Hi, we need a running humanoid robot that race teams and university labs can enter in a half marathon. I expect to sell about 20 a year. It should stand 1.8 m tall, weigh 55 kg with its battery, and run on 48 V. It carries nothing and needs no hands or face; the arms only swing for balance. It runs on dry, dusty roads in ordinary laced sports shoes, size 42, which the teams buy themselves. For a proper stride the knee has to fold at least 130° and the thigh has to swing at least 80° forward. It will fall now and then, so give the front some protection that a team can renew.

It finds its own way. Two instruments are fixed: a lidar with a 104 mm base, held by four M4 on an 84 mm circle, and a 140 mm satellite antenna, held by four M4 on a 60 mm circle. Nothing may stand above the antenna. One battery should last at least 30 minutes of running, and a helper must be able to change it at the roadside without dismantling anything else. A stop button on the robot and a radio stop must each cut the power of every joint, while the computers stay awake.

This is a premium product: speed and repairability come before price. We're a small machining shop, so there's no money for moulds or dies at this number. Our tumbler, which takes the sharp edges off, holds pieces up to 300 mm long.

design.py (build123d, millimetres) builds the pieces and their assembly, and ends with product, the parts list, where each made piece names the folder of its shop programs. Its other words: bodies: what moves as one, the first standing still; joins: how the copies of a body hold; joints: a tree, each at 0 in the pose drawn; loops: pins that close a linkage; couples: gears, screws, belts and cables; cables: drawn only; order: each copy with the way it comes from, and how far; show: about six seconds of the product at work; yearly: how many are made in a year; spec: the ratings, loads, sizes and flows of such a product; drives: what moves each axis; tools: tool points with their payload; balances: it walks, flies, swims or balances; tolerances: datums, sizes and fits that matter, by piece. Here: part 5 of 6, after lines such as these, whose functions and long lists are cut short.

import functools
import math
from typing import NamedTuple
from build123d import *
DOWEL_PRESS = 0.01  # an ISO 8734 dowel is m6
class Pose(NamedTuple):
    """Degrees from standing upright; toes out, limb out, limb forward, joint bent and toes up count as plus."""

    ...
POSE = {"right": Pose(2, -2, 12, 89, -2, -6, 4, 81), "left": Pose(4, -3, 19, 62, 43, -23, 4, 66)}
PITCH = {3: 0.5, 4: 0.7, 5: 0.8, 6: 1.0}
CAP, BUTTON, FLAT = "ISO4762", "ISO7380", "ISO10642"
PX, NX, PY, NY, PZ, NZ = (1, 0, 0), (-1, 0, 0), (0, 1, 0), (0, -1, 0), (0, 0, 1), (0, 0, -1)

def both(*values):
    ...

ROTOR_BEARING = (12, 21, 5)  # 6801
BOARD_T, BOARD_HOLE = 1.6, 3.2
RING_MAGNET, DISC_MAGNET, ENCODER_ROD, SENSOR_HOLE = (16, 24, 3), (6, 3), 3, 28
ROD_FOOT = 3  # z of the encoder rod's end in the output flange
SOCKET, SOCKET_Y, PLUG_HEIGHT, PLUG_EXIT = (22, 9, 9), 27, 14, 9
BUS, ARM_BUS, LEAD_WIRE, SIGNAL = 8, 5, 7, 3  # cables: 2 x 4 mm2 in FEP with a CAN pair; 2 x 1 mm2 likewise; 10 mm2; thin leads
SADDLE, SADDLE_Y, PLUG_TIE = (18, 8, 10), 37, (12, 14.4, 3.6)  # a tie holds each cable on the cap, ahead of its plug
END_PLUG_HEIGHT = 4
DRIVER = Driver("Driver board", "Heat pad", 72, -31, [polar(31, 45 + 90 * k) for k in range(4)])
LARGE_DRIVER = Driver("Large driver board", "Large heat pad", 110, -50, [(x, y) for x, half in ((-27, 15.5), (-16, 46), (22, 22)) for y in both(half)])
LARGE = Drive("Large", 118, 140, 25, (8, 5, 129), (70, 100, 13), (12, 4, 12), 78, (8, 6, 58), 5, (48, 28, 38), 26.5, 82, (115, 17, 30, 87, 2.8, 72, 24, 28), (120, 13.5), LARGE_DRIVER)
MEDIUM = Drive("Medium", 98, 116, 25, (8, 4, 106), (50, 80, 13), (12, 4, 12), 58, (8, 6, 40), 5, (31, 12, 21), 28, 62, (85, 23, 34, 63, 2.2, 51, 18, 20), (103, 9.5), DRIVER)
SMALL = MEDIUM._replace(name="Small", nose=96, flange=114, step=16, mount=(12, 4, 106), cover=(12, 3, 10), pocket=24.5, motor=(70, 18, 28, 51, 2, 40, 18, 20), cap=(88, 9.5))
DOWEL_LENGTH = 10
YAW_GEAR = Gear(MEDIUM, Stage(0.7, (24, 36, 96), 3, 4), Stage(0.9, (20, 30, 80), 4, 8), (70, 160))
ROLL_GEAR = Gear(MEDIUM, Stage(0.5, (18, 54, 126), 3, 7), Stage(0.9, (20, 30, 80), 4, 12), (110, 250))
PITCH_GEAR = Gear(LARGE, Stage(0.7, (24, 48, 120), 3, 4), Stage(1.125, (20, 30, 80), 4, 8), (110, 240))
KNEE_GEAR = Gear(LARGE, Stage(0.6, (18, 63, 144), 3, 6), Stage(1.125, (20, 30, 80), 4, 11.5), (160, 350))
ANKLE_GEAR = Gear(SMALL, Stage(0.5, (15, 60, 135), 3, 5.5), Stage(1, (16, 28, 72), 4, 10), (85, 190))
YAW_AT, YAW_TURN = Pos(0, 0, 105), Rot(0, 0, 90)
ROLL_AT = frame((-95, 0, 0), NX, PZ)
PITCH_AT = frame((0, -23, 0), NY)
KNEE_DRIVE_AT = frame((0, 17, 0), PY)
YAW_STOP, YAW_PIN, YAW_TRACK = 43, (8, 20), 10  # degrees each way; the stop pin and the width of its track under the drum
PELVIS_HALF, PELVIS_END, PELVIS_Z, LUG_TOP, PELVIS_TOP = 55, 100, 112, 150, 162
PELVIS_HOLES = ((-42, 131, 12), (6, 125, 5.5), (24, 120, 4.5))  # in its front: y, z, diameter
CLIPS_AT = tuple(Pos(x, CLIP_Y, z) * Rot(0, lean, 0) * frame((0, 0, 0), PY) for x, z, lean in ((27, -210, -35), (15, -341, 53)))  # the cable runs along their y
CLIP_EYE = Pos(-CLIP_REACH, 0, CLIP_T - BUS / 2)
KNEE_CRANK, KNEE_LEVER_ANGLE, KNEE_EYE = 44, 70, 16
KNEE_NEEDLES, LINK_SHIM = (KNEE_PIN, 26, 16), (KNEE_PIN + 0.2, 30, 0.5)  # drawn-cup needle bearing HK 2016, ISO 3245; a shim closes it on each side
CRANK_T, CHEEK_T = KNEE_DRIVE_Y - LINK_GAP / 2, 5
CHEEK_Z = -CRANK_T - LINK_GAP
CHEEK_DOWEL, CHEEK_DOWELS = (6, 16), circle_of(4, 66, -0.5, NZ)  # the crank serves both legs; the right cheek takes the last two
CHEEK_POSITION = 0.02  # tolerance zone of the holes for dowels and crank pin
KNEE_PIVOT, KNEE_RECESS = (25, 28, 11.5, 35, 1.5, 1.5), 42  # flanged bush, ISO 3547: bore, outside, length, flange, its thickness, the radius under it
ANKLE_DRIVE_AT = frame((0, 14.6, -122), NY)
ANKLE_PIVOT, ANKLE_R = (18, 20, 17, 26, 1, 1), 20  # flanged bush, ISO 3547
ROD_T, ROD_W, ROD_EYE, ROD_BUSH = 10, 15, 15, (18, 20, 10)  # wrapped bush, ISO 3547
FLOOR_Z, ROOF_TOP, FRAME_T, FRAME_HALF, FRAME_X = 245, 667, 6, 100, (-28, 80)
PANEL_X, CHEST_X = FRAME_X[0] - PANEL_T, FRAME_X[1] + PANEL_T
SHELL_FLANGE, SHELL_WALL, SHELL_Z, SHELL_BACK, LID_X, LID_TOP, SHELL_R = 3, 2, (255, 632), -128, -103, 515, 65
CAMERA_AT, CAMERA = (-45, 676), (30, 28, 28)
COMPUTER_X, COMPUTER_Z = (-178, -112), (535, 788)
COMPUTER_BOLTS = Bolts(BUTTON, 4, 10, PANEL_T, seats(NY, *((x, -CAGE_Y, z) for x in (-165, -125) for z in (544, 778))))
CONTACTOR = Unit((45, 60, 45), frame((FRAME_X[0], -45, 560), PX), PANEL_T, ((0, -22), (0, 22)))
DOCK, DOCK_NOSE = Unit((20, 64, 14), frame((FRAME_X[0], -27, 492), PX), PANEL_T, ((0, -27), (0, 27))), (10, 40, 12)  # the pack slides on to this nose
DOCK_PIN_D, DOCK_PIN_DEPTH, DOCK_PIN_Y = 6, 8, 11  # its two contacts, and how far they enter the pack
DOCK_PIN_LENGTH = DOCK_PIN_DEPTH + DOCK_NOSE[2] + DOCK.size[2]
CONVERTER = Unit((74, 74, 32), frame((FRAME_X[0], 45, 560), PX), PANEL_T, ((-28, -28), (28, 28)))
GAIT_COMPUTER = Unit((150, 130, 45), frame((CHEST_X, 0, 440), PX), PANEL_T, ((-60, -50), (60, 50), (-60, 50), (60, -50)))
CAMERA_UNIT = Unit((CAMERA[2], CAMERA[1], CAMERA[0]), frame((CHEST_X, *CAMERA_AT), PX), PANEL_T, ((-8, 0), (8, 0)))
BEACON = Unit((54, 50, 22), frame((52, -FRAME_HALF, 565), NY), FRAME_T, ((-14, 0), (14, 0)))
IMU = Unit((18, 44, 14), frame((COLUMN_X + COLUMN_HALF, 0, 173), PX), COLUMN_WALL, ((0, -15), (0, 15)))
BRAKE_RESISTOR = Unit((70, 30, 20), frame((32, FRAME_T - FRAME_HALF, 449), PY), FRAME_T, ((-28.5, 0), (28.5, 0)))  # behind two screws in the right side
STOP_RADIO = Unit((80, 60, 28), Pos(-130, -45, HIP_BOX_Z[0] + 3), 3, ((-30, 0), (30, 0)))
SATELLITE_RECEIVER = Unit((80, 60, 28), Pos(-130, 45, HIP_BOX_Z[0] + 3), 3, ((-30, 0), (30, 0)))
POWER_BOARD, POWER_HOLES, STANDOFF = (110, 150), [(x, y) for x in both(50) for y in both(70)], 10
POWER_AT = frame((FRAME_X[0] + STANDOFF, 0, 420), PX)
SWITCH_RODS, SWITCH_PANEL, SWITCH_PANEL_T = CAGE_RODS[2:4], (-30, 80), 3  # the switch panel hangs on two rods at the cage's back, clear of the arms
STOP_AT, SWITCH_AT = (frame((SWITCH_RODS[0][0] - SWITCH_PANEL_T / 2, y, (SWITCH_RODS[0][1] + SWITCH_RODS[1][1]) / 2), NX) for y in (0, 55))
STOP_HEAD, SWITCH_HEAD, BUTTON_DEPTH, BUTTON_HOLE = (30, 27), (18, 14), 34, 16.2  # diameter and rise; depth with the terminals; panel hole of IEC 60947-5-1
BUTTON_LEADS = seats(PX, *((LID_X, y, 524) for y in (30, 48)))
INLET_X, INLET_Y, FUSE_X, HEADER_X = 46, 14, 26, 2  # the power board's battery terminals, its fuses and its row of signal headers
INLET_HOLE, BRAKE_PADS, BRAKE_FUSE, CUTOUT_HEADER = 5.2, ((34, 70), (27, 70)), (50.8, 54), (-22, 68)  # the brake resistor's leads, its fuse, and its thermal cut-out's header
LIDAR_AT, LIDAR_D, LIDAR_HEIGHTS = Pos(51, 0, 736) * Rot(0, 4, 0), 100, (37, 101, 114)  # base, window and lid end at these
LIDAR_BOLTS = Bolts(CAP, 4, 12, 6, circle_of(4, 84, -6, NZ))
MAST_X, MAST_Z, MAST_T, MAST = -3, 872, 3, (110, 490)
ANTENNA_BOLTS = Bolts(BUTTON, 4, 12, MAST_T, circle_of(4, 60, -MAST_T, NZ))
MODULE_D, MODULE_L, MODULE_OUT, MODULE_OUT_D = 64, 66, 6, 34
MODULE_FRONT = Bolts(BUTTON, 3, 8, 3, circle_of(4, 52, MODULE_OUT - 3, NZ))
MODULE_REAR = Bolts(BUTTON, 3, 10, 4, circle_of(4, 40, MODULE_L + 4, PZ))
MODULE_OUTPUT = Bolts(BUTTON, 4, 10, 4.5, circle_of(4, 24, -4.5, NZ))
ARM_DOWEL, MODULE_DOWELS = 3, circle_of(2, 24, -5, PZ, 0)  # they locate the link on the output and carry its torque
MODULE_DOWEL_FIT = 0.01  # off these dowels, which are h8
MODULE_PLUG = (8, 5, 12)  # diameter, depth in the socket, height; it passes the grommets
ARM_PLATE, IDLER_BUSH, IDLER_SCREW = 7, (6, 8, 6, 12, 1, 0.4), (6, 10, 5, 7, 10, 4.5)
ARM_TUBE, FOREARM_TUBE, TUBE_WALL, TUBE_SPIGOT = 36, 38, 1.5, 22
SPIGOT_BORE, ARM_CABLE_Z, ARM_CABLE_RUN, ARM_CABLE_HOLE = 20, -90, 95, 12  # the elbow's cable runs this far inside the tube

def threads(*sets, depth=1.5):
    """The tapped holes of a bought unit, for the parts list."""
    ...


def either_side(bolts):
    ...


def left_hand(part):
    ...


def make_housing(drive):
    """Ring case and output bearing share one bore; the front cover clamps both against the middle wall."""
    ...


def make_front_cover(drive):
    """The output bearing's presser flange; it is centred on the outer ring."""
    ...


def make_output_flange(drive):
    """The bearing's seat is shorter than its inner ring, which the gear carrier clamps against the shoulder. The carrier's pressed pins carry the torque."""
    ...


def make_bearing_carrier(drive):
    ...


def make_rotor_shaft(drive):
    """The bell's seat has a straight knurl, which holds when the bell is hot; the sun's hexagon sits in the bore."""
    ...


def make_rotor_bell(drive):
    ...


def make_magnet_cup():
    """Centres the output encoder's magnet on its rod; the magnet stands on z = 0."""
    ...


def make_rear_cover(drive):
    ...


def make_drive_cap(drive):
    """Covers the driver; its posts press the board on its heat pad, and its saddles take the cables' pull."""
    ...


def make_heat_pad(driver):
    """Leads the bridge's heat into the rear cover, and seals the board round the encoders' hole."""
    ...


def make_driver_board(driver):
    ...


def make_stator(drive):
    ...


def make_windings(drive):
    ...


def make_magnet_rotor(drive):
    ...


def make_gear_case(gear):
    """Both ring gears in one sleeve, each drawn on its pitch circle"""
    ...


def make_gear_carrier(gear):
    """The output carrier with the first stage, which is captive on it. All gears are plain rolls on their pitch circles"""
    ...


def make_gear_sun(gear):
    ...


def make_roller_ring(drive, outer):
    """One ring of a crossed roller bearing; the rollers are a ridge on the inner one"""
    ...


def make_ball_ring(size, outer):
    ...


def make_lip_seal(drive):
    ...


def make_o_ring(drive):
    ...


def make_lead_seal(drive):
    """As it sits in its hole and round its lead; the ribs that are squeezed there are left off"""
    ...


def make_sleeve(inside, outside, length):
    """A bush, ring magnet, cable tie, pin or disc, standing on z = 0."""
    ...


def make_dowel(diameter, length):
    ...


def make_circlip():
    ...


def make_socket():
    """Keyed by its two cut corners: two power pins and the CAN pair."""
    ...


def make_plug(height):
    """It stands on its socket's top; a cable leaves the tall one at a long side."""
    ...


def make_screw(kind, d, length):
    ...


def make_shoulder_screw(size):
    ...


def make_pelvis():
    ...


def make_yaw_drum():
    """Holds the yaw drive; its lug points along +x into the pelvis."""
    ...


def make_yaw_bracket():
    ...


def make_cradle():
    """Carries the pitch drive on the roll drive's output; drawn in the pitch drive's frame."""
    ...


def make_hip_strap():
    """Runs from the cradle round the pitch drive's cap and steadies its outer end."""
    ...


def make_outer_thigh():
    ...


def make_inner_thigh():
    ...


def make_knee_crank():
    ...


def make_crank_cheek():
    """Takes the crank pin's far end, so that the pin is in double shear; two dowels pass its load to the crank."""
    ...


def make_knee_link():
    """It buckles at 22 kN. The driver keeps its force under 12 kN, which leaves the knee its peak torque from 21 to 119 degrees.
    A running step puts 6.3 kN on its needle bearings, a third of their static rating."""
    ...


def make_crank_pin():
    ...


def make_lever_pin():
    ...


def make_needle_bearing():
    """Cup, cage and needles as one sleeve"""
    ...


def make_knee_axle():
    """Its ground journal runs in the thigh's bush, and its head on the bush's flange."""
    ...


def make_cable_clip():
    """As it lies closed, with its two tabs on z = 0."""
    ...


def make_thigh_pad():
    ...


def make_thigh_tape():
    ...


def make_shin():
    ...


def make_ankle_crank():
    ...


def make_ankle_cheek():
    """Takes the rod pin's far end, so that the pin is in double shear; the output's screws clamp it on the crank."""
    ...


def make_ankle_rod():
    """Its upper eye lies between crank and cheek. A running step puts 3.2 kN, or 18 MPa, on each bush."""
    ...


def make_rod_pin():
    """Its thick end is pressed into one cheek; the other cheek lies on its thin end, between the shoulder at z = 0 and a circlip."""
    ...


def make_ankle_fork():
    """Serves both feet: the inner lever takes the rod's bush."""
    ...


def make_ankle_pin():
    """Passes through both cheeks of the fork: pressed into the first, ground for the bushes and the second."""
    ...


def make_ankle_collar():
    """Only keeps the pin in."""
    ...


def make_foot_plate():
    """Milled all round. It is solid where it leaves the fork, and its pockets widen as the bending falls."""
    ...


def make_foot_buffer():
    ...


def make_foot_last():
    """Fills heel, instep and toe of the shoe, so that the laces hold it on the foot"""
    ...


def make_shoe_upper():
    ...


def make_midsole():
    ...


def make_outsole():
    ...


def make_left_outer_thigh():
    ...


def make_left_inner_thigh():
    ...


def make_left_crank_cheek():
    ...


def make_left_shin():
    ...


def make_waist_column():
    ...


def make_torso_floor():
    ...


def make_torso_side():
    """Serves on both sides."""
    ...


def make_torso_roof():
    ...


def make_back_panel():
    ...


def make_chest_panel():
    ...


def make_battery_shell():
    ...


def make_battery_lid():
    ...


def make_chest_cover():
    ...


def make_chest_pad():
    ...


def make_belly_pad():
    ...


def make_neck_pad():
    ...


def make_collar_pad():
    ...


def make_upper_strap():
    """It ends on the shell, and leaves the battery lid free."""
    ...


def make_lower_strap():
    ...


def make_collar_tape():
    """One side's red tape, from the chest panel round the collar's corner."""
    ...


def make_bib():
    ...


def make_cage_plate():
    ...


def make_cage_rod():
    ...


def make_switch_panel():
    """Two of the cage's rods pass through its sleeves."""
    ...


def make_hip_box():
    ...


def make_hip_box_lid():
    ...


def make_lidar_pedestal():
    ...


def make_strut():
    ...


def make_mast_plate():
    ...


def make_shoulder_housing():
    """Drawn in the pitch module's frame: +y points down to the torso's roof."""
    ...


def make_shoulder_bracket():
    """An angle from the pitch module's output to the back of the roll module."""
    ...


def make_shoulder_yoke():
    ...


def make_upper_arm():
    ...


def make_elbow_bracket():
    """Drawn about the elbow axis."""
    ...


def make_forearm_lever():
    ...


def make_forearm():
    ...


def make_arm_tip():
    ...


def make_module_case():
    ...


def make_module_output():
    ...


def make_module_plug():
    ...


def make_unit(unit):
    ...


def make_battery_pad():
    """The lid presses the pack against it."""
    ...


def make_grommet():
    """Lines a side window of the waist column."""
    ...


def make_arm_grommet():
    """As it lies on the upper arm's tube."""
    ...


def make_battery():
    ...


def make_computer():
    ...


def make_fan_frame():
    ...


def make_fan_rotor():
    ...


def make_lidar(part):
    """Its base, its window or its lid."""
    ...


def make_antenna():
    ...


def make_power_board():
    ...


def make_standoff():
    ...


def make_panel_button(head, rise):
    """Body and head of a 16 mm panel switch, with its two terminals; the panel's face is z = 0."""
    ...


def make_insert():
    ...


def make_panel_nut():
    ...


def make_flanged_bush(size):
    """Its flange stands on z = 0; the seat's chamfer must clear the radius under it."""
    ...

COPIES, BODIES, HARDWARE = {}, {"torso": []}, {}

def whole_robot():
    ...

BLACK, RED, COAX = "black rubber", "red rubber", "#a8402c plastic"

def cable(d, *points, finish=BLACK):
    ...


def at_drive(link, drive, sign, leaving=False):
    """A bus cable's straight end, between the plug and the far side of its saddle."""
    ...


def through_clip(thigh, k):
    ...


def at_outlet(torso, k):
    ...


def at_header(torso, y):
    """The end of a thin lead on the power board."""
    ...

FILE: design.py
def leg_cables(torso, hip, yaw, roll, thigh, shin):
    half, left = torso._replace(left=hip.left), int(hip.left)
    yaw_drive, roll_drive, pitch_drive = hip.at(YAW_AT * YAW_TURN), yaw.at(ROLL_AT), roll.at(PITCH_AT)
    cable(
        BUS, at_outlet(torso, 3 - left), half.via(2, -52, 345, NZ), half.via(5, -18, 268, NZ), half.via(5, -18, 252, NZ), half.via(5, -46, 224, NY), half.via(5, -52, 224, NY), half.via(34, -80, 220, PX),
        half.via(44, -80, 220, PX), half.via(73, -109, 220, NY), *at_drive(yaw_drive, MEDIUM, -1),
    )
    cable(
        BUS, *at_drive(yaw_drive, MEDIUM, 1, True), hip.via(-66, 0, 220, NX), hip.via(-125, -12, 200, (-1, -0.1, -0.6)), hip.via(-194, -22, 130, (-0.6, 0.2, -1)), yaw.via(-226, 25, 82, (0, 1, -0.5)),
        yaw.via(-217, 72, 32, NZ), *at_drive(roll_drive, MEDIUM, 1),
    )
    if left:  # the slack stands forward here, and the two sockets change roles
        arriving = [roll.via(-84, -129, 58, (0.6, -0.1, 1)), roll.via(-15, -143, 88, PX), roll.via(65, -153, 72, (1, 0, -0.5)), roll.via(108, -153, 0, NZ), roll.via(40, -137, -84, (-1, 0.2, -0.1)), *at_drive(pitch_drive, LARGE, -1)]
        leaving = [*at_drive(pitch_drive, LARGE, 1, True), roll.via(-28, -137, 70, (-1, -0.4, 0)), roll.via(-58, -147, 25, NZ), roll.via(-48, -135, -70, (0.1, 0.3, -1))]
        knee_loop = [thigh.via(-50, -64, -366, (-0.2, -0.9, -0.4)), shin.via(-27, -106, -38, (0.9, 0.1, -0.4))]
    else:
        arriving = [roll.via(-88, -127, 75, (0.4, 0, 1)), roll.via(-42, -133, 116, PX), roll.via(0, -132, 68, NZ), *at_drive(pitch_drive, LARGE, 1)]
        leaving = at_drive(pitch_drive, LARGE, -1, True)
        knee_loop = [thigh.via(-36, -51, -349, (-0.4, -0.9, 0.2)), shin.via(-29, -110, -44, (1, -0.1, -0.2))]
    cable(
        BUS, *at_drive(roll_drive, MEDIUM, -1, True), yaw.via(-196, -74, -32, (0.6, -0.5, -1)), yaw.via(-150, -98, -56, (1, -0.5, 0)), roll.via(-104, -119, 0, (0.1, 0, 1)),
        *arriving,
    )
    cable(
        BUS, *leaving, thigh.via(-42, -151, -136, (-0.5, 0, -1)), thigh.via(-84, -66, -186, (-0.1, 1, -0.1)), thigh.via(-48, -16, -186, PX), thigh.via(-17, -20, -190, (1, -0.3, -0.3)),
        *through_clip(thigh, 0), thigh.via(25, -34, -275, NZ), *through_clip(thigh, 1), thigh.at(CLIPS_AT[1] * CLIP_EYE).via(0, 20, 0, PY),
        *knee_loop, *at_drive(shin.at(ANKLE_DRIVE_AT), SMALL, 1),
    )
    cable(
        BUS, at_outlet(torso, 1 - left), half.via(2, -18, 350, NZ), half.via(20, -8, 270, NZ), half.via(20, -8, 130, NZ), half.via(50, -8, 92, (1, 0, -0.4)), half.via(130, -10, 5, NZ),
        thigh.via(48, 127, -102, (-1, 0, -0.1)), *at_drive(thigh.at(KNEE_DRIVE_AT), LARGE, 1),
    )


def arm_cables(torso, shoulder, swing, upper, elbow, sockets):
    """The sockets come in the order of the chain: into and out of the pitch and the roll module, and into the elbow's."""
    half, wall = torso._replace(left=shoulder.left), -(ARM_TUBE - TUBE_WALL) / 2
    plugs = [socket.via(0, 0, MODULE_PLUG[2], PZ if k % 2 else NZ) for k, socket in enumerate(sockets)]
    cable(ARM_BUS, at_outlet(torso, 5 - shoulder.left), half.via(28, -52, 515, PZ), half.via(28, -52, 590, PZ), half.via(10, -45, 664, PZ), plugs[0])
    cable(
        ARM_BUS, plugs[1], shoulder.via(-34, 146, 6, (-1, 0, 0.3)), shoulder.via(-58, 112, 30, (0, -1, 0.6)), swing.via(-36, 48, 68, (0.6, -1, 0.1)), plugs[2],
    )
    cable(
        ARM_BUS, plugs[3], swing.via(-44, -28, 62, NX), swing.via(-72, -30, 20, NZ), upper.via(-62, -12, -45, (0.4, 0.3, -1)), upper.via(-34, 0, ARM_CABLE_Z + 12, (1, 0, -0.7)),
        upper.via(wall, 0, ARM_CABLE_Z, (1, 0, -0.7)), upper.via(6, 0, ARM_CABLE_Z - ARM_CABLE_RUN / 2, NZ), upper.via(wall, 0, ARM_CABLE_Z - ARM_CABLE_RUN, (-1, 0, -0.7)),
        elbow.via(-74, -10, 16, (-0.1, -0.1, -1)), plugs[4],
    )


def torso_cables(torso):
    via, power = torso.via, torso.at(POWER_AT)
    contactor, converter, computer = CONTACTOR.at.position, CONVERTER.at.position, COMPUTER_X[1]
    under_contactor, under_converter, over_converter = contactor.Z - CONTACTOR.size[0] / 2, converter.Z - CONVERTER.size[0] / 2, converter.Z + CONVERTER.size[0] / 2
    under_gait, over_gait = (GAIT_COMPUTER.at.position.Z + sign * GAIT_COMPUTER.size[0] / 2 for sign in (-1, 1))
    plus, minus = (power.via(INLET_X, y, BOARD_T, NZ) for y in (INLET_Y, -INLET_Y))
    dock_x, dock_z = DOCK.at.position.X + DOCK.size[2], DOCK.at.position.Z
    plus_y, minus_y = (DOCK.at.position.Y + y for y in both(DOCK_PIN_Y))
    cable(LEAD_WIRE, via(dock_x, plus_y, dock_z, PX), via(9, plus_y, dock_z + 23, PZ), via(9, plus_y, under_contactor, PZ), finish=RED)
    cable(LEAD_WIRE, via(contactor.X + CONTACTOR.size[2], -30, 552, PX), via(60, -22, 510, NZ), via(16, -INLET_Y, 466, NX), plus, finish=RED)
    cable(LEAD_WIRE, via(dock_x, minus_y, dock_z, PX), via(14, -20, dock_z + 6, PX), via(38, -3, 482, (0, 1, -1)), via(14, INLET_Y, 466, NX), minus)
    cable(SIGNAL, via(contactor.X + CONTACTOR.size[2], -66, 552, PX), via(40, -68, 490, NZ), via(12, -66, 422, NX), at_header(torso, -66))  # contactor coil
    cable(SIGNAL + 1, via(-10, 68, under_converter, NZ), via(22, 68, 450, NZ), via(2, 66, 422, NX), at_header(torso, 66))  # converter
    for place, hole, header in zip((STOP_AT, SWITCH_AT), BUTTON_LEADS, (22, 44)):  # under the computer and over the battery's bay
        y, z = hole.position.Y, hole.position.Z
        cable(
            SIGNAL, torso.at(place).via(0, 0, -BUTTON_DEPTH, NZ), via(-208, (place.position.Y + y) / 2, 610, NZ), via(-205, y, 550, NZ), via(-180, y, z, PX), via(LID_X, y, z, PX), via(PANEL_X, y, 515, PX),
            via(24, y, 470, NZ), at_header(torso, header),
        )
    resistor, (length, width, height) = BRAKE_RESISTOR.at.position, BRAKE_RESISTOR.size
    for x, y in BRAKE_PADS:  # from the brake resistor's end
        cable(SIGNAL, via(resistor.X - length / 2, resistor.Y + height - 2.5, POWER_AT.position.Z + x, (-1, 0.4, 0)), power.via(x, y, BOARD_T, (0, -0.3, -1)), finish=RED)
    x, y = CUTOUT_HEADER  # its thermal cut-out
    cable(SIGNAL, via(resistor.X - 6, resistor.Y + height / 2, resistor.Z - width / 2, NZ), via(2, -y, POWER_AT.position.Z + x, NX), power.via(x, y, BOARD_T + 6, NZ))
    for y in (0, -22):  # the gait computer's supply with the stop and satellite signals, and its CAN lines
        cable(SIGNAL + 1, via(CHEST_X, y, 422, NX), at_header(torso, y))
    cable(SIGNAL + 1, via(-14, 36, over_converter, PZ), via(-14, 36, 620, PZ), via(-36, 36, 642, NX), via(computer, 36, 642, NX))
    cable(SIGNAL + 1, via(105, 0, over_gait, PZ), via(105, 0, 528, PZ), via(81, 0, 556, (-1, 0, 0.6)), via(30, 0, 615, (-1, 0, 1)), via(-30, 0, 642, NX), via(computer, 0, 642, NX))
    cable(SIGNAL, via(CHEST_X, *CAMERA_AT, NX), via(0, *CAMERA_AT, NX), via(computer, *CAMERA_AT, NX))
    cable(SIGNAL + 1, torso.at(LIDAR_AT).via(-LIDAR_D / 2 - 2, 0, 15, NX), via(computer, 0, 750, NX))
    for sign in (-1, 1):  # fans
        cable(2, via(5, sign * (FRAME_HALF + 8), 594, NZ), via(5, sign * (FRAME_HALF + 8), 586, NZ), via(5, sign * 97, 576, (0, -sign, 0)), via(22, sign * 84, 580, PX), via(42, 30, 575 + 6 * sign, NY) if sign > 0 else via(44, -20, 590, PY), via(18, 20, 575 + 6 * sign, NX), via(4, 20, 575 + 6 * sign, NX))
    cable(SIGNAL, via(25, -111, 565, NX), via(22, -111, 565, NX), via(8, -98, 560, PY), via(30, -76, 548, PX), via(58, -60, 540, (1, 1, 0)), via(82, -36, 548, PX), via(105, -36, 528, NZ), via(105, -36, over_gait, NZ))  # radio beacon
    cable(
        SIGNAL, via(60, 22, 173, PY), via(72, 46, 185, (0.5, 0, 1)), via(74, 24, 212, (-0.5, -1, 0)), via(53, 17, 216, NX), via(34, 17, 238, PZ), via(40, 17, 290, (0.5, 0, 1)),
        via(81, 17, 325, (1, 0, 0.5)), via(105, 17, 352, PZ), via(105, 17, under_gait, PZ),
    )  # inertial unit
    y, z, _ = PELVIS_HOLES[0]
    cable(
        SIGNAL, via(60, -22, 173, NY), via(70, -50, 160, (0.3, -0.5, -1)), via(PELVIS_HALF - 3, y, z, (-1, 1, 0)), via(46.5, -26, z, PY), via(34, -14, 150, PZ), via(34, -17, 238, PZ), via(40, -17, 290, (0.5, 0, 1)),
        via(81, -17, 325, (1, 0, 0.5)), via(105, -17, 352, PZ), via(105, -17, under_gait, PZ),
    )  # its trigger line
    for y, unit in ((-6, STOP_RADIO), (6, SATELLITE_RECEIVER)):
        end = unit.at * Pos(20, 0, unit.size[2])
        cable(
            SIGNAL, torso.at(end).via(0, 0, 0, PZ), via(-92, 4 * y, 168, (1, -y / 5, 0.6)), via(-75, y, 193, PZ), via(-75, y, 205, PZ), via(-55, y, 222, PX), via(-32, y, 222, PX),
            via(-11, y, 245, PZ), via(-11, y, 275, PZ), via(34, 6 * y, 385, PZ), via(8, 7.3 * y, 410, NX), power.via(HEADER_X - 12, -7.3 * y, BOARD_T + 6, NZ),
        )
    top = MAST_Z + MAST_T + 12
    cable(
        SIGNAL, via(MAST_X + 36, 6, top, PX), via(85, 8, top - 3, (1, 0, -0.2)), via(148, 14, 805, NZ), via(120, 20, 735, (-0.8, 0.3, -0.7)), via(80, 42, 719, (-1, 0.5, -0.2)), via(60, 52, 690, NZ), via(60, 52, 640, NZ),
        via(62, 52, 380, NZ), via(-2, 0, 270, NZ), via(-2, 0, 245, NZ), via(-30, 0, 214, NX), via(-58, 0, 214, NX), via(-72, 0, 198, NZ), via(-72, 0, 185, NZ), via(-70, 32, 150, (0.1, 0.6, -1)), via(-90, 45, 128, NX), finish=COAX,
    )
    for y in (-8, -16):  # the leads for two more antennas are tied off on the plate
        cable(
            SIGNAL, via(MAST_X + 30, -110 + 2 * y, MAST_Z + MAST_T + 1.5, PY), via(56, -50 + 2 * y, top - 6, (1, 1, 0)), via(112, y, 842, (0.3, 0.2, -1)), via(114 + y / 2, y, 785, NZ), via(108, y, 732, (-0.5, -0.3, -1)),
            via(80, -38 + y, 718, (-1, -0.6, -0.2)), via(60, -44 + y, 690, NZ), via(60, -44 + y, 655, NZ), via(30, -44 + y, 630, NX), via(-30, -36 + y, 642, NX), via(computer, -36 + y, 642, NX), finish=COAX,
        )


ORDER = whole_robot()


def stride(right, left, seconds):
    move = {f"{hand} {axis.replace('_', ' ')}": to - now for hand, pose in (("right", right), ("left", left)) for axis, to, now in zip(Pose._fields, pose, POSE[hand])}
    return {"move": move, "seconds": seconds}


# One running cycle of a side: push off, heel up, knee up, reach, land, bear
GAIT = (Pose(0, 0, -12, 52, 22, 35, 8, 90), Pose(3, 2, -5, 105, -15, 25, 10, 90), Pose(5, 3, 45, 115, 0, -15, 12, 80), Pose(3, 2, 62, 70, 10, -45, 10, 65), Pose(0, 0, 44, 48, 4, -30, 8, 70), POSE["left"]._replace(shoulder_pitch=5, shoulder_roll=8, elbow=85))
SHOW = [stride(GAIT[(k + 3) % 6], GAIT[k % 6], 0.33) for k in range(17)] + [stride(POSE["right"], POSE["left"], 0.4)]


def copies(name, piece):
    return [place * piece for place in COPIES[name]]


AL7075, AL6061, AL5052, STEEL = "aluminium 7075-T6", "aluminium 6061-T6", "aluminium 5052-H32", "alloy steel 42CrMo4"
CASE_STEEL = "case-hardening steel 16MnCr5"
BRIGHT, SATIN, PALE, DARK = "#d2d4d6 anodised aluminium", "#bdbdb8 anodised aluminium", "#e2e4e8 anodised aluminium", "black anodised"
LINED = "mild steel strip with sintered bronze and PTFE lining"
PANEL_THREAD = [{"male": True, "d": 16, "pitch": 1, "from": (0, 0, -9.5), "to": (0, 0, -0.5)}]


def made(name, material, finish):
    return name, {"folder": name.lower().replace(" ", "_"), "material": material, "finish": finish}


def bought(name, sold_as, material=None, finish=None, grams=None, **more):
    return name, {"bought": sold_as, **({"material": material, "finish": finish, "grams": grams} if material else {}), **more}


def reducer(gear, case, carrier, sun):
    """A reducer kit's three pieces, from their grams."""
    drive, (rated, peak) = gear.drive, gear.torques
    stages = " and ".join(f"module {stage.module:g}, {'/'.join(map(str, stage.teeth))} teeth, {stage.face:g} wide" for stage in (gear.first, gear.second))
    sold_as = f"two-stage planetary reducer kit {drive.bearing[1]} x {drive.pocket:g} mm, {gear.ratio}:1, {rated} N m rated, {peak} N m repeated peak, hollow suns; {stages}"
    return [
        bought(f"{gear.name} case", sold_as, "nitrided steel", "blackened steel", case),
        bought(f"{gear.name} carrier", sold_as, "case-hardened steel", "steel", carrier, threads=threads(drive.hub_bolts, depth=0.5)),
        bought(f"{gear.name} sun", sold_as, "case-hardened steel", "steel", sun),
    ]


def shank(size):
    return [{"male": True, "d": size[2], "pitch": PITCH[size[2]], "from": (0, 0, 0), "to": (0, 0, -size[3])}]


PIECES = dict([
    made("Large housing", AL7075, BRIGHT),
    made("Large front cover", AL7075, BRIGHT),
    made("Large output flange", AL7075, BRIGHT),
    made("Large bearing carrier", AL7075, BRIGHT),
    made("Large rotor bell", AL7075, BRIGHT),
    made("Large rear cover", AL7075, BRIGHT),
    made("Large rotor shaft", STEEL, "steel"),
    made("Large drive cap", "PA12", "black plastic"),
    bought("Large stator", "frameless torque motor 115 x 17, bore 72, 3 N m, low-turn winding: 48 V, 40 A, 5200 rpm", "laminated silicon steel", "steel", 373),
    bought("Large windings", "frameless torque motor 115 x 17, bore 72, 3 N m, low-turn winding: 48 V, 40 A, 5200 rpm", "copper, potted", "copper", 370),
    bought("Large magnet rotor", "frameless torque motor 115 x 17, bore 72, 3 N m, low-turn winding: 48 V, 40 A, 5200 rpm", "steel ring with neodymium magnets", "nickel", 266),
    *reducer(PITCH_GEAR, 243, 560, 12),
    *reducer(KNEE_GEAR, 278, 690, 9),
    bought("Large output bearing outer ring", "crossed roller ring RB 7013, 70 x 100 x 13, 27.7 kN static", "bearing steel", "ground steel", 200),
    bought("Large output bearing inner ring", "crossed roller ring RB 7013, 70 x 100 x 13, 27.7 kN static", "bearing steel", "ground steel", 150),
    bought("Large lip seal", "rotary lip seal 78 x 86 x 4", "rubber NBR", "black rubber", 3),
    bought("Large O-ring", "O-ring 115 x 1.5, NBR 70", "rubber NBR", "black rubber", 0.6),
    bought("Large lead seal", "single-wire seal for a 5.5 bore, wire 2.7 mm", "silicone", "grey rubber", 0.09),
    bought("Large encoder rod", "ground stainless rod 3 m6, ordered to length", "stainless steel 304", "steel", 4),
    made("Medium housing", AL7075, BRIGHT),
    made("Medium front cover", AL7075, BRIGHT),
    made("Medium output flange", AL7075, BRIGHT),
    made("Medium bearing carrier", AL7075, BRIGHT),
    made("Medium rotor bell", AL7075, BRIGHT),
    made("Medium rear cover", AL7075, BRIGHT),
    made("Medium rotor shaft", STEEL, "steel"),
    made("Medium drive cap", "PA12", "black plastic"),
    bought("Medium stator", "frameless torque motor 85 x 23, bore 51, 2.4 N m, low-turn winding: 48 V, 16 A, 2400 rpm", "laminated silicon steel", "steel", 291),
    bought("Medium windings", "frameless torque motor 85 x 23, bore 51, 2.4 N m, low-turn winding: 48 V, 16 A, 2400 rpm", "copper, potted", "copper", 170),
    bought("Medium magnet rotor", "frameless torque motor 85 x 23, bore 51, 2.4 N m, low-turn winding: 48 V, 16 A, 2400 rpm", "steel ring with neodymium magnets", "nickel", 191),
    *reducer(YAW_GEAR, 172, 345, 12),

    *reducer(ROLL_GEAR, 236, 435, 7),
    bought("Medium output bearing outer ring", "crossed roller ring RB 5013, 50 x 80 x 13, 20.9 kN static", "bearing steel", "ground steel", 155),
    bought("Medium output bearing inner ring", "crossed roller ring RB 5013, 50 x 80 x 13, 20.9 kN static", "bearing steel", "ground steel", 115),
    bought("Medium lip seal", "rotary lip seal 58 x 66 x 4", "rubber NBR", "black rubber", 3),
    bought("Medium O-ring", "O-ring 85 x 1.5, NBR 70", "rubber NBR", "black rubber", 0.6),
    bought("Medium lead seal", "single-wire seal for a 5.5 bore, wire 2 mm", "silicone", "grey rubber", 0.09),
    bought("Medium encoder rod", "ground stainless rod 3 m6, ordered to length", "stainless steel 304", "steel", 4),
    made("Small housing", AL7075, BRIGHT),
    made("Small front cover", AL7075, BRIGHT),
    made("Small bearing carrier", AL7075, BRIGHT),
    made("Small rotor bell", AL7075, BRIGHT),
    made("Small rear cover", AL7075, BRIGHT),
    made("Small rotor shaft", STEEL, "steel"),
    made("Small drive cap", "PA12", "black plastic"),
    bought("Small stator", "frameless torque motor 70 x 18, bore 40, 1.25 N m, low-turn winding: 48 V, 16 A, 4800 rpm", "laminated silicon steel", "steel", 161),
    bought("Small windings", "frameless torque motor 70 x 18, bore 40, 1.25 N m, low-turn winding: 48 V, 16 A, 4800 rpm", "copper, potted", "copper", 110),
    bought("Small magnet rotor", "frameless torque motor 70 x 18, bore 40, 1.25 N m, low-turn winding: 48 V, 16 A, 4800 rpm", "steel ring with neodymium magnets", "nickel", 112),
    *reducer(ANKLE_GEAR, 177, 405, 6),
    bought("Small O-ring", "O-ring 70 x 1.5, NBR 70", "rubber NBR", "black rubber", 0.6),
    bought("Small lead seal", "single-wire seal for a 5.5 bore, wire 2 mm", "silicone", "grey rubber", 0.09),
    bought("Small encoder rod", "ground stainless rod 3 m6, ordered to length", "stainless steel 304", "steel", 4),
    bought("Rotor bearing outer ring", "BEARING 6801"),
    bought("Rotor bearing inner ring", "BEARING 6801"),
    bought("Rotor encoder magnet", "multipole encoder ring magnet 16 x 24 x 3", "bonded neodymium", "black", 4.4),
    bought("Output encoder magnet", "encoder disc magnet 6 x 3, diametrically magnetised, N35SH", "sintered neodymium", "nickel", 0.64),
    made("Magnet cup", AL6061, "aluminium"),
    bought("Circlip", "shaft circlip DIN 471 12 x 1, groove 11.5 x 1.1", "spring steel", "blackened spring steel", 0.5, flexible=True),
    bought("Dowel 3x10", "ISO2338 3x10"),
    bought("Dowel 4x10", "ISO2338 4x10"),
    bought("Dowel 5x10", "ISO2338 5x10"),
    bought("Module dowel", "parallel pin 3 h8 x 10, steel, ISO 2338", "steel", "ground steel", 0.55),
    bought("Cheek dowel", "hardened dowel pin 6 m6 x 16, steel, ISO 8734", "hardened steel, 60 HRC", "ground steel", 3.55),
    bought("Yaw stop pin", "hardened dowel pin 8 m6 x 20, steel, ISO 8734", "hardened steel, 60 HRC", "ground steel", 7.89),
    made("Heat pad", "silicone", "grey rubber"),  # a ceramic-filled gap-filler grade
    made("Large heat pad", "silicone", "grey rubber"),
    made("Driver board", "FR4", "green"),
    made("Large driver board", "FR4", "green"),
    made("Power board", "FR4", "green"),
    bought("Bus socket", "keyed board socket, through-hole, 2 power pins 90 A and 2 CAN pins", "PA6 with gilded brass pins", "black plastic", 6),
    bought("Bus plug", "keyed, latching angled cable plug with moulded strain relief, 2 power pins 90 A and 2 CAN pins", "PA6 with gilded brass pins", "black plastic", 6),
    bought("End plug", "keyed end plug with a 120 ohm CAN terminator", "PA6 with gilded brass pins", "black plastic", 1.5),
    bought("Plug tie", "cable tie 3.6 x 140, nylon, 180 N", "pa66", "natural white nylon", 0.71, flexible=True),
    bought("Cable clip", "nylon P-clip 8 mm, 10 wide, M4, black", "pa6", "black plastic", 0.75, flexible=True),
    made("Pelvis", AL6061, SATIN),
    made("Yaw drum", AL7075, SATIN),
    made("Yaw bracket", AL7075, SATIN),
    made("Hip strap", AL7075, SATIN),
    made("Knee crank", AL7075, SATIN),
    made("Ankle fork", AL7075, SATIN),
    made("Foot plate", AL7075, SATIN),
    made("Hip cradle", AL7075, BRIGHT),
    made("Right outer thigh", AL7075, SATIN),
    made("Left outer thigh", AL7075, SATIN),
    made("Right inner thigh", AL7075, SATIN),
    made("Left inner thigh", AL7075, SATIN),
    made("Right shin", AL7075, SATIN),
    made("Left shin", AL7075, SATIN),
    made("Right crank cheek", AL7075, SATIN),
    made("Left crank cheek", AL7075, SATIN),
    made("Knee link", AL7075, DARK),
    made("Ankle crank", AL7075, DARK),
    made("Ankle cheek", AL7075, DARK),
    made("Ankle rod", AL7075, DARK),
    made("Crank pin", CASE_STEEL, "steel"),
    made("Lever pin", CASE_STEEL, "steel"),
    made("Knee axle", STEEL, "blackened steel"),
    made("Ankle pin", STEEL, "steel"),
    made("Ankle collar", AL7075, SATIN),
    made("Rod pin", STEEL, "steel"),
    bought("Knee needle bearing", "drawn-cup needle roller bearing HK 2016, 20 x 26 x 16, greased, 12.7 kN dynamic, 20.1 kN static", "bearing steel", "steel", 20),
    bought("Knee link shim", "nylon shim washer 20.2 x 30 x 0.5", "pa66", "natural white nylon", 0.22),
    bought("Knee pivot bush", "flanged composite bush 25 x 28 x 11.5, flange 35", LINED, "tin-plated steel", 14.67),
    bought("Ankle pivot bush", "flanged composite bush 18 x 20 x 17, flange 26", LINED, "tin-plated steel", 9.24),
    bought("Ankle rod bush", "wrapped composite bush 18 x 20 x 10", LINED, "tin-plated steel", 4.5),
    bought("Idler screw", "shoulder screw 6 x 10, M5 x 7, 12.9", "alloy steel 12.9", "blackened steel", 5.5, threads=shank(IDLER_SCREW)),
    bought("Idler bush", "flanged plain bush 6 x 8 x 6, flange 12, plastic", "filled pa6 with solid lubricant", "dark grey plastic", 0.28),
    made("Foot buffer", "rubber NR", "black rubber"),
    made("Foot last", "PA12", "black plastic"),
    bought("Shoe upper", "laced sports shoe, size 42", "fabric", "white fabric", 110, inside="#16204a fabric"),
    bought("Shoe midsole", "laced sports shoe, size 42", "foam", "white foam", 70),
    bought("Shoe outsole", "laced sports shoe, size 42", "rubber", "#c8965a rubber", 110),
    made("Thigh pad", "foam", "white foam"),
    made("Chest pad", "foam", "white foam"),
    made("Belly pad", "foam", "white foam"),
    made("Collar pad", "foam", "white foam"),
    made("Neck pad", "foam", "black foam"),
    bought("Thigh tape", "cloth adhesive tape 44 mm, red", "fabric", "#e0141e fabric", 4, flexible=True),
    bought("Right collar tape", "cloth adhesive tape 62 mm, red", "fabric", "#e0141e fabric", 2, flexible=True),
    bought("Left collar tape", "cloth adhesive tape 62 mm, red", "fabric", "#e0141e fabric", 2, flexible=True),
    bought("Upper strap", "cloth adhesive tape 44 mm, black", "fabric", "black fabric", 14, flexible=True),
    bought("Lower strap", "cloth adhesive tape 44 mm, black", "fabric", "black fabric", 14, flexible=True),
    bought("Bib", "self-adhesive race bib 175 x 148", "card", "#1446b4 paper", 3),
    made("Waist column", AL6061, SATIN),
    made("Torso floor", AL6061, SATIN),
    made("Torso side", AL6061, SATIN),
    made("Torso roof", AL6061, SATIN),
    made("Mast plate", AL6061, SATIN),
    made("Cage rod", AL6061, SATIN),
    made("Shoulder housing", AL6061, SATIN),
    made("Mast strut", AL6061, SATIN),
    made("Back panel", AL5052, SATIN),
    made("Chest panel", AL5052, SATIN),
    made("Cage plate", AL5052, SATIN),
    made("Shoulder bracket", AL6061, PALE),
    made("Shoulder yoke", AL6061, PALE),
    made("Upper arm", AL6061, PALE),
    made("Elbow bracket", AL6061, PALE),
    made("Forearm lever", AL6061, PALE),
    made("Forearm", AL6061, PALE),
    made("Battery pad", "silicone", "grey rubber"),
    bought("Arm grommet", "open cable grommet for a 12 hole, bore 9", "rubber EPDM", "black rubber", 0.26),
    bought("Grommet", "oblong cable grommet for a 28 x 26 cut-out", "rubber EPDM", "black rubber", 1),
    made("Battery shell", "PA12", "#34383c plastic"),
    made("Battery lid", "PA12", "#e4e5e8 plastic"),
    made("Chest cover", "PA12", "#e4e5e8 plastic"),
    made("Hip box", "PA12", "#e4e5e8 plastic"),
    made("Hip box lid", "PA12", "#e4e5e8 plastic"),
    made("Arm tip", "PA12", "#e4e5e8 plastic"),
    made("Lidar pedestal", "PA12", "black plastic"),
    made("Switch panel", "PA12", "yellow plastic"),
    bought("Arm module case", "servo actuator module 64 x 66 with planetary gearbox, driver and two encoders, 48 V, 9 N m, 30 N m peak", "aluminium", "black paint", 430, threads=threads(MODULE_FRONT, MODULE_REAR)),
    bought("Arm module output", "servo actuator module 64 x 66 with planetary gearbox, driver and two encoders, 48 V, 9 N m, 30 N m peak", "steel", "steel", 70, threads=threads(MODULE_OUTPUT)),
    bought("Module plug", "keyed push-pull cable plug 8 mm with collet strain relief for the arm module, 2 power pins 10 A and 2 CAN pins", "PA6 with gilded brass pins", "black plastic", 2),
    bought("Cable tie", "cable tie 4.8 x 250", "PA6", "white plastic", 1.3, flexible=True),
    bought("Battery", "lithium-ion battery pack 13S3P of 21700 cells, 48 V, 15 Ah, 180 A peak, with protection board, 70 A fuse, thermistor and pull strap", "lithium cells in an ABS case", "black plastic", 3300),
    bought("Perception computer", "fanless perception computer, 12 V 60 W", "aluminium", "black paint", 1500, threads=threads(either_side(COMPUTER_BOLTS))),
    bought("Battery dock", "floating blind-mate battery connector, 2 poles, 60 V 120 A", "ABS", "black plastic", 22, threads=threads(DOCK.bolts)),
    bought("Contactor", "sealed DC contactor 150 A with precharge unit and fused battery tap, coil 48 V 3.4 W", "ABS", "black plastic", 250, threads=threads(CONTACTOR.bolts)),
    bought("Converter", "DC-DC converter 48 V to 12 V, 150 W, fused", "aluminium", "aluminium", 260, threads=threads(CONVERTER.bolts)),
    bought("Brake resistor", "aluminium-clad brake resistor 70 x 30 x 20, 2.2 ohm, 60 W, 1.2 kJ in one pulse, with thermal cut-out 130 C, 1 NC, 60 V 1 A", "aluminium", "aluminium", 88, threads=threads(BRAKE_RESISTOR.bolts)),
    bought("Gait computer", "gait computer with six CAN ports, 12 V 25 W", "aluminium", "black paint", 620, threads=threads(GAIT_COMPUTER.bolts)),
    bought("Camera", "USB camera module with lens, 5 V 1 W", "ABS", "black plastic", 35, threads=threads(CAMERA_UNIT.bolts)),
    bought("Radio beacon", "ultra-wideband ranging radio, 5 V 1 W", "ABS", "black plastic", 45, threads=threads(BEACON.bolts)),
    bought("Inertial unit", "inertial measurement unit, 5 V 0.5 W", "aluminium", "black paint", 25, threads=threads(IMU.bolts)),
    bought("Stop receiver", "wireless emergency stop receiver, 12 V 2 W, relay 5 A", "ABS", "black plastic", 110, threads=threads(STOP_RADIO.bolts)),
    bought("Satellite receiver", "RTK satellite receiver, 12 V 3 W", "aluminium", "aluminium", 130, threads=threads(SATELLITE_RECEIVER.bolts)),
    bought("Dock contact", "floating blind-mate battery connector, 2 poles, 60 V 120 A", "brass", "silver-plated brass", 8),
    bought("Lidar base", "spinning lidar 100 mm, 12 V 12 W", "aluminium", "aluminium", 420, threads=threads(LIDAR_BOLTS)),
    bought("Lidar window", "spinning lidar 100 mm, 12 V 12 W", "PC", "#14161c plastic", 380),
    bought("Lidar lid", "spinning lidar 100 mm, 12 V 12 W", "aluminium", "aluminium", 60),
    bought("Antenna", "satellite survey antenna 140 mm, 5 V", "ASA", "#eceae2 plastic", 280, threads=threads(ANTENNA_BOLTS)),
    bought("Fan frame", "axial fan 60 x 60 x 15, 12 V 1.4 W", "pbt, glass-filled", "black plastic", 20),
    bought("Fan rotor", "axial fan 60 x 60 x 15, 12 V 1.4 W", "pbt, glass-filled", "dark grey plastic", 15),
    bought("Stop button", "emergency stop button 16 mm, 30 mm head, twist release, 1 NC, 5 A", "PA6", "red plastic", 16, threads=PANEL_THREAD),
    bought("Main switch", "latching main switch 16 mm, 60 V 10 A", "PA6", "black plastic", 14, threads=PANEL_THREAD),
    bought("Panel nut", "panel nut M16 x 1", "PA6", "grey plastic", 1.5, threads=[{"male": False, "d": 16, "pitch": 1, "from": (0, 0, -SWITCH_PANEL_T), "to": (0, 0, -SWITCH_PANEL_T - 4)}]),
    bought("Standoff", "hexagon standoff M3 x 10, tapped through", "brass", "nickel", 1.3, threads=[{"male": False, "d": 3, "pitch": 0.5, "from": (0, 0, 0), "to": (0, 0, -STANDOFF)}]),
    bought("Insert M4", "INSERT M4x6"),
])


def pin_pattern(dowels, dowel_z, pin_z):
    """Crank pin and dowels all carry load, so none has a slot: their holes are reamed in one set-up, to close positions."""
    pin, holes = [KNEE_CRANK, 0, pin_z], [[round(seat.position.X, 3), round(seat.position.Y, 3), dowel_z] for seat in dowels]
    face = [holes[0][0] + CHEEK_DOWEL[0] / 2 + 1.5, holes[0][1], -CRANK_T]
    return {"general": "ISO 2768-mK", "datums": [face, pin, holes[0]], "features": [{"at": at, "position": CHEEK_POSITION} for at in (pin, *holes)]}


TOLERANCES = {
    "Knee crank": pin_pattern(CHEEK_DOWELS, -CRANK_T / 2, -CRANK_T / 2),
    "Right crank cheek": pin_pattern(CHEEK_DOWELS[2:], -CRANK_T - 3, CHEEK_Z - CHEEK_T / 2),
    "Left crank cheek": pin_pattern(CHEEK_DOWELS[1::-1], -CRANK_T - 3, CHEEK_Z - CHEEK_T / 2),
}

if __name__ == "__main__":
    assembly = Compound(children=[
        *copies("Large housing", make_housing(LARGE)),  # Large housing
        *copies("Large front cover", make_front_cover(LARGE)),  # Large front cover
        *copies("Large output flange", make_output_flange(LARGE)),  # Large output flange
        *copies("Large bearing carrier", make_bearing_carrier(LARGE)),  # Large bearing carrier
        *copies("Large rotor bell", make_rotor_bell(LARGE)),  # Large rotor bell
        *copies("Large rear cover", make_rear_cover(LARGE)),  # Large rear cover
        *copies("Large rotor shaft", make_rotor_shaft(LARGE)),  # Large rotor shaft
        *copies("Large drive cap", make_drive_cap(LARGE)),  # Large drive cap
        *copies("Large stator", make_stator(LARGE)),  # Large stator
        *copies("Large windings", make_windings(LARGE)),  # Large windings
        *copies("Large magnet rotor", make_magnet_rotor(LARGE)),  # Large magnet rotor
        *copies("Large 30-to-1 gear case", make_gear_case(PITCH_GEAR)),  # Large 30-to-1 gear case
        *copies("Large 30-to-1 gear carrier", make_gear_carrier(PITCH_GEAR)),  # Large 30-to-1 gear carrier
        *copies("Large 30-to-1 gear sun", make_gear_sun(PITCH_GEAR)),  # Large 30-to-1 gear sun
        *copies("Large 45-to-1 gear case", make_gear_case(KNEE_GEAR)),  # Large 45-to-1 gear case
        *copies("Large 45-to-1 gear carrier", make_gear_carrier(KNEE_GEAR)),  # Large 45-to-1 gear carrier
        *copies("Large 45-to-1 gear sun", make_gear_sun(KNEE_GEAR)),  # Large 45-to-1 gear sun
        *copies("Large output bearing outer ring", make_roller_ring(LARGE, True)),  # Large output bearing outer ring
        *copies("Large output bearing inner ring", make_roller_ring(LARGE, False)),  # Large output bearing inner ring
        *copies("Large lip seal", make_lip_seal(LARGE)),  # Large lip seal
        *copies("Large O-ring", make_o_ring(LARGE)),  # Large O-ring
        *copies("Large lead seal", make_lead_seal(LARGE)),  # Large lead seal
        *copies("Large encoder rod", make_dowel(ENCODER_ROD, LARGE.magnet_z - ROD_FOOT)),  # Large encoder rod
        *copies("Medium housing", make_housing(MEDIUM)),  # Medium housing
        *copies("Medium front cover", make_front_cover(MEDIUM)),  # Medium front cover
        *copies("Medium output flange", make_output_flange(MEDIUM)),  # Medium output flange
        *copies("Medium bearing carrier", make_bearing_carrier(MEDIUM)),  # Medium bearing carrier
        *copies("Medium rotor bell", make_rotor_bell(MEDIUM)),  # Medium rotor bell
        *copies("Medium rear cover", make_rear_cover(MEDIUM)),  # Medium rear cover
        *copies("Medium rotor shaft", make_rotor_shaft(MEDIUM)),  # Medium rotor shaft
        *copies("Medium drive cap", make_drive_cap(MEDIUM)),  # Medium drive cap
        *copies("Medium stator", make_stator(MEDIUM)),  # Medium stator
        *copies("Medium windings", make_windings(MEDIUM)),  # Medium windings
        *copies("Medium magnet rotor", make_magnet_rotor(MEDIUM)),  # Medium magnet rotor
        *copies("Medium 25-to-1 gear case", make_gear_case(YAW_GEAR)),  # Medium 25-to-1 gear case
        *copies("Medium 25-to-1 gear carrier", make_gear_carrier(YAW_GEAR)),  # Medium 25-to-1 gear carrier
        *copies("Medium 25-to-1 gear sun", make_gear_sun(YAW_GEAR)),  # Medium 25-to-1 gear sun
        *copies("Medium 40-to-1 gear case", make_gear_case(ROLL_GEAR)),  # Medium 40-to-1 gear case
        *copies("Medium 40-to-1 gear carrier", make_gear_carrier(ROLL_GEAR)),  # Medium 40-to-1 gear carrier
        *copies("Medium 40-to-1 gear sun", make_gear_sun(ROLL_GEAR)),  # Medium 40-to-1 gear sun
        *copies("Medium output bearing outer ring", make_roller_ring(MEDIUM, True)),  # Medium output bearing outer ring
        *copies("Medium output bearing inner ring", make_roller_ring(MEDIUM, False)),  # Medium output bearing inner ring
        *copies("Medium lip seal", make_lip_seal(MEDIUM)),  # Medium lip seal
        *copies("Medium O-ring", make_o_ring(MEDIUM)),  # Medium O-ring
        *copies("Medium lead seal", make_lead_seal(MEDIUM)),  # Medium lead seal
        *copies("Medium encoder rod", make_dowel(ENCODER_ROD, MEDIUM.magnet_z - ROD_FOOT)),  # Medium encoder rod
        *copies("Small housing", make_housing(SMALL)),  # Small housing
        *copies("Small front cover", make_front_cover(SMALL)),  # Small front cover
        *copies("Small bearing carrier", make_bearing_carrier(SMALL)),  # Small bearing carrier
        *copies("Small rotor bell", make_rotor_bell(SMALL)),  # Small rotor bell
        *copies("Small rear cover", make_rear_cover(SMALL)),  # Small rear cover
        *copies("Small rotor shaft", make_rotor_shaft(SMALL)),  # Small rotor shaft
        *copies("Small drive cap", make_drive_cap(SMALL)),  # Small drive cap
        *copies("Small stator", make_stator(SMALL)),  # Small stator
        *copies("Small windings", make_windings(SMALL)),  # Small windings
        *copies("Small magnet rotor", make_magnet_rotor(SMALL)),  # Small magnet rotor
        *copies("Small 55-to-1 gear case", make_gear_case(ANKLE_GEAR)),  # Small 55-to-1 gear case
        *copies("Small 55-to-1 gear carrier", make_gear_carrier(ANKLE_GEAR)),  # Small 55-to-1 gear carrier
        *copies("Small 55-to-1 gear sun", make_gear_sun(ANKLE_GEAR)),  # Small 55-to-1 gear sun
        *copies("Small O-ring", make_o_ring(SMALL)),  # Small O-ring
        *copies("Small lead seal", make_lead_seal(SMALL)),  # Small lead seal
        *copies("Small encoder rod", make_dowel(ENCODER_ROD, SMALL.magnet_z - ROD_FOOT)),  # Small encoder rod
        *copies("Rotor bearing outer ring", make_ball_ring(ROTOR_BEARING, True)),  # Rotor bearing outer ring
        *copies("Rotor bearing inner ring", make_ball_ring(ROTOR_BEARING, False)),  # Rotor bearing inner ring
        *copies("Rotor encoder magnet", make_sleeve(*RING_MAGNET)),  # Rotor encoder magnet
        *copies("Output encoder magnet", make_sleeve(0, *DISC_MAGNET)),  # Output encoder magnet
        *copies("Magnet cup", make_magnet_cup()),  # Magnet cup
        *copies("Circlip", make_circlip()),  # Circlip
        *copies("Dowel 3x10", make_dowel(3, DOWEL_LENGTH)),  # Dowel 3x10
        *copies("Dowel 4x10", make_dowel(4, DOWEL_LENGTH)),  # Dowel 4x10
        *copies("Dowel 5x10", make_dowel(5, DOWEL_LENGTH)),  # Dowel 5x10
        *copies("Module dowel", make_dowel(ARM_DOWEL - MODULE_DOWEL_FIT, DOWEL_LENGTH)),  # Module dowel
        *copies("Cheek dowel", make_dowel(CHEEK_DOWEL[0] + DOWEL_PRESS, CHEEK_DOWEL[1])),  # Cheek dowel
        *copies("Yaw stop pin", make_dowel(YAW_PIN[0] + DOWEL_PRESS, YAW_PIN[1])),  # Yaw stop pin
        *copies("Heat pad", make_heat_pad(DRIVER)),  # Heat pad
        *copies("Large heat pad", make_heat_pad(LARGE_DRIVER)),  # Large heat pad
        *copies("Driver board", make_driver_board(DRIVER)),  # Driver board
        *copies("Large driver board", make_driver_board(LARGE_DRIVER)),  # Large driver board
        *copies("Power board", make_power_board()),  # Power board
        *copies("Bus socket", make_socket()),  # Bus socket
        *copies("Bus plug", make_plug(PLUG_HEIGHT)),  # Bus plug
        *copies("End plug", make_plug(END_PLUG_HEIGHT)),  # End plug
        *copies("Plug tie", make_sleeve(*PLUG_TIE)),  # Plug tie
        *copies("Cable clip", make_cable_clip()),  # Cable clip
        *copies("Pelvis", make_pelvis()),  # Pelvis
        *copies("Yaw drum", make_yaw_drum()),  # Yaw drum
        *copies("Yaw bracket", make_yaw_bracket()),  # Yaw bracket
        *copies("Hip strap", make_hip_strap()),  # Hip strap
        *copies("Knee crank", make_knee_crank()),  # Knee crank
        *copies("Ankle fork", make_ankle_fork()),  # Ankle fork
        *copies("Foot plate", make_foot_plate()),  # Foot plate
        *copies("Hip cradle", make_cradle()),  # Hip cradle
        *copies("Right outer thigh", make_outer_thigh()),  # Right outer thigh
        *copies("Left outer thigh", make_left_outer_thigh()),  # Left outer thigh
        *copies("Right inner thigh", make_inner_thigh()),  # Right inner thigh
        *copies("Left inner thigh", make_left_inner_thigh()),  # Left inner thigh
        *copies("Right shin", make_shin()),  # Right shin
        *copies("Left shin", make_left_shin()),  # Left shin
        *copies("Right crank cheek", make_crank_cheek()),  # Right crank cheek
        *copies("Left crank cheek", make_left_crank_cheek()),  # Left crank cheek
        *copies("Knee link", make_knee_link()),  # Knee link
        *copies("Ankle crank", make_ankle_crank()),  # Ankle crank
        *copies("Ankle cheek", make_ankle_cheek()),  # Ankle cheek
        *copies("Ankle rod", make_ankle_rod()),  # Ankle rod
        *copies("Crank pin", make_crank_pin()),  # Crank pin
        *copies("Lever pin", make_lever_pin()),  # Lever pin
        *copies("Knee axle", make_knee_axle()),  # Knee axle
        *copies("Ankle pin", make_ankle_pin()),  # Ankle pin
        *copies("Ankle collar", make_ankle_collar()),  # Ankle collar
        *copies("Rod pin", make_rod_pin()),  # Rod pin
        *copies("Knee needle bearing", make_needle_bearing()),  # Knee needle bearing
        *copies("Knee link shim", make_sleeve(*LINK_SHIM)),  # Knee link shim
        *copies("Knee pivot bush", make_flanged_bush(KNEE_PIVOT)),  # Knee pivot bush
        *copies("Ankle pivot bush", make_flanged_bush(ANKLE_PIVOT)),  # Ankle pivot bush
        *copies("Ankle rod bush", make_sleeve(*ROD_BUSH)),  # Ankle rod bush
        *copies("Idler screw", make_shoulder_screw(IDLER_SCREW)),  # Idler screw
        *copies("Idler bush", make_flanged_bush(IDLER_BUSH)),  # Idler bush
        *copies("Foot buffer", make_foot_buffer()),  # Foot buffer
        *copies("Foot last", make_foot_last()),  # Foot last
        *copies("Shoe upper", make_shoe_upper()),  # Shoe upper
        *copies("Shoe midsole", make_midsole()),  # Shoe midsole
        *copies("Shoe outsole", make_outsole()),  # Shoe outsole
        *copies("Thigh pad", make_thigh_pad()),  # Thigh pad
        *copies("Chest pad", make_chest_pad()),  # Chest pad
        *copies("Belly pad", make_belly_pad()),  # Belly pad
        *copies("Collar pad", make_collar_pad()),  # Collar pad
        *copies("Neck pad", make_neck_pad()),  # Neck pad
        *copies("Thigh tape", make_thigh_tape()),  # Thigh tape
        *copies("Right collar tape", make_collar_tape()),  # Right collar tape
        *copies("Left collar tape", left_hand(make_collar_tape())),  # Left collar tape
        *copies("Upper strap", make_upper_strap()),  # Upper strap
        *copies("Lower strap", make_lower_strap()),  # Lower strap
        *copies("Bib", make_bib()),  # Bib
        *copies("Waist column", make_waist_column()),  # Waist column
        *copies("Torso floor", make_torso_floor()),  # Torso floor
        *copies("Torso side", make_torso_side()),  # Torso side
        *copies("Torso roof", make_torso_roof()),  # Torso roof
        *copies("Mast plate", make_mast_plate()),  # Mast plate
        *copies("Cage rod", make_cage_rod()),  # Cage rod
        *copies("Shoulder housing", make_shoulder_housing()),  # Shoulder housing
        *copies("Mast strut", make_strut()),  # Mast strut
        *copies("Back panel", make_back_panel()),  # Back panel
        *copies("Chest panel", make_chest_panel()),  # Chest panel
        *copies("Cage plate", make_cage_plate()),  # Cage plate
        *copies("Shoulder bracket", make_shoulder_bracket()),  # Shoulder bracket
        *copies("Shoulder yoke", make_shoulder_yoke()),  # Shoulder yoke
        *copies("Upper arm", make_upper_arm()),  # Upper arm
        *copies("Elbow bracket", make_elbow_bracket()),  # Elbow bracket
        *copies("Forearm lever", make_forearm_lever()),  # Forearm lever
        *copies("Forearm", make_forearm()),  # Forearm
        *copies("Battery pad", make_battery_pad()),  # Battery pad
        *copies("Arm grommet", make_arm_grommet()),  # Arm grommet
        *copies("Grommet", make_grommet()),  # Grommet
        *copies("Battery shell", make_battery_shell()),  # Battery shell
        *copies("Battery lid", make_battery_lid()),  # Battery lid
        *copies("Chest cover", make_chest_cover()),  # Chest cover
        *copies("Hip box", make_hip_box()),  # Hip box
        *copies("Hip box lid", make_hip_box_lid()),  # Hip box lid
        *copies("Arm tip", make_arm_tip()),  # Arm tip
        *copies("Lidar pedestal", make_lidar_pedestal()),  # Lidar pedestal
        *copies("Switch panel", make_switch_panel()),  # Switch panel
        *copies("Arm module case", make_module_case()),  # Arm module case
        *copies("Arm module output", make_module_output()),  # Arm module output
        *copies("Module plug", make_module_plug()),  # Module plug
        *copies("Cable tie", make_sleeve(MODULE_D, MODULE_D + 2.4, 4.8)),  # Cable tie
        *copies("Battery", make_battery()),  # Battery
        *copies("Perception computer", make_computer()),  # Perception computer
        *copies("Battery dock", make_unit(DOCK)),  # Battery dock
        *copies("Contactor", make_unit(CONTACTOR)),  # Contactor
        *copies("Converter", make_unit(CONVERTER)),  # Converter
        *copies("Brake resistor", make_unit(BRAKE_RESISTOR)),  # Brake resistor
        *copies("Gait computer", make_unit(GAIT_COMPUTER)),  # Gait computer
        *copies("Camera", make_unit(CAMERA_UNIT)),  # Camera
        *copies("Radio beacon", make_unit(BEACON)),  # Radio beacon
        *copies("Inertial unit", make_unit(IMU)),  # Inertial unit
        *copies("Stop receiver", make_unit(STOP_RADIO)),  # Stop receiver
        *copies("Satellite receiver", make_unit(SATELLITE_RECEIVER)),  # Satellite receiver
        *copies("Dock contact", make_dowel(DOCK_PIN_D, DOCK_PIN_LENGTH)),  # Dock contact
        *copies("Lidar base", make_lidar("base")),  # Lidar base
        *copies("Lidar window", make_lidar("window")),  # Lidar window
        *copies("Lidar lid", make_lidar("lid")),  # Lidar lid
        *copies("Antenna", make_antenna()),  # Antenna
        *copies("Fan frame", make_fan_frame()),  # Fan frame
        *copies("Fan rotor", make_fan_rotor()),  # Fan rotor
        *copies("Stop button", make_panel_button(*STOP_HEAD)),  # Stop button
        *copies("Main switch", make_panel_button(*SWITCH_HEAD)),  # Main switch
        *copies("Panel nut", make_panel_nut()),  # Panel nut
        *copies("Standoff", make_standoff()),  # Standoff
        *copies("Insert M4", make_insert()),  # Insert M4
        *copies("Button screw M3x10", make_screw(BUTTON, 3, 10)),  # Button screw M3x10
        *copies("Button screw M3x12", make_screw(BUTTON, 3, 12)),  # Button screw M3x12
        *copies("Button screw M3x6", make_screw(BUTTON, 3, 6)),  # Button screw M3x6
        *copies("Button screw M3x8", make_screw(BUTTON, 3, 8)),  # Button screw M3x8
        *copies("Button screw M4x10", make_screw(BUTTON, 4, 10)),  # Button screw M4x10
        *copies("Button screw M4x12", make_screw(BUTTON, 4, 12)),  # Button screw M4x12
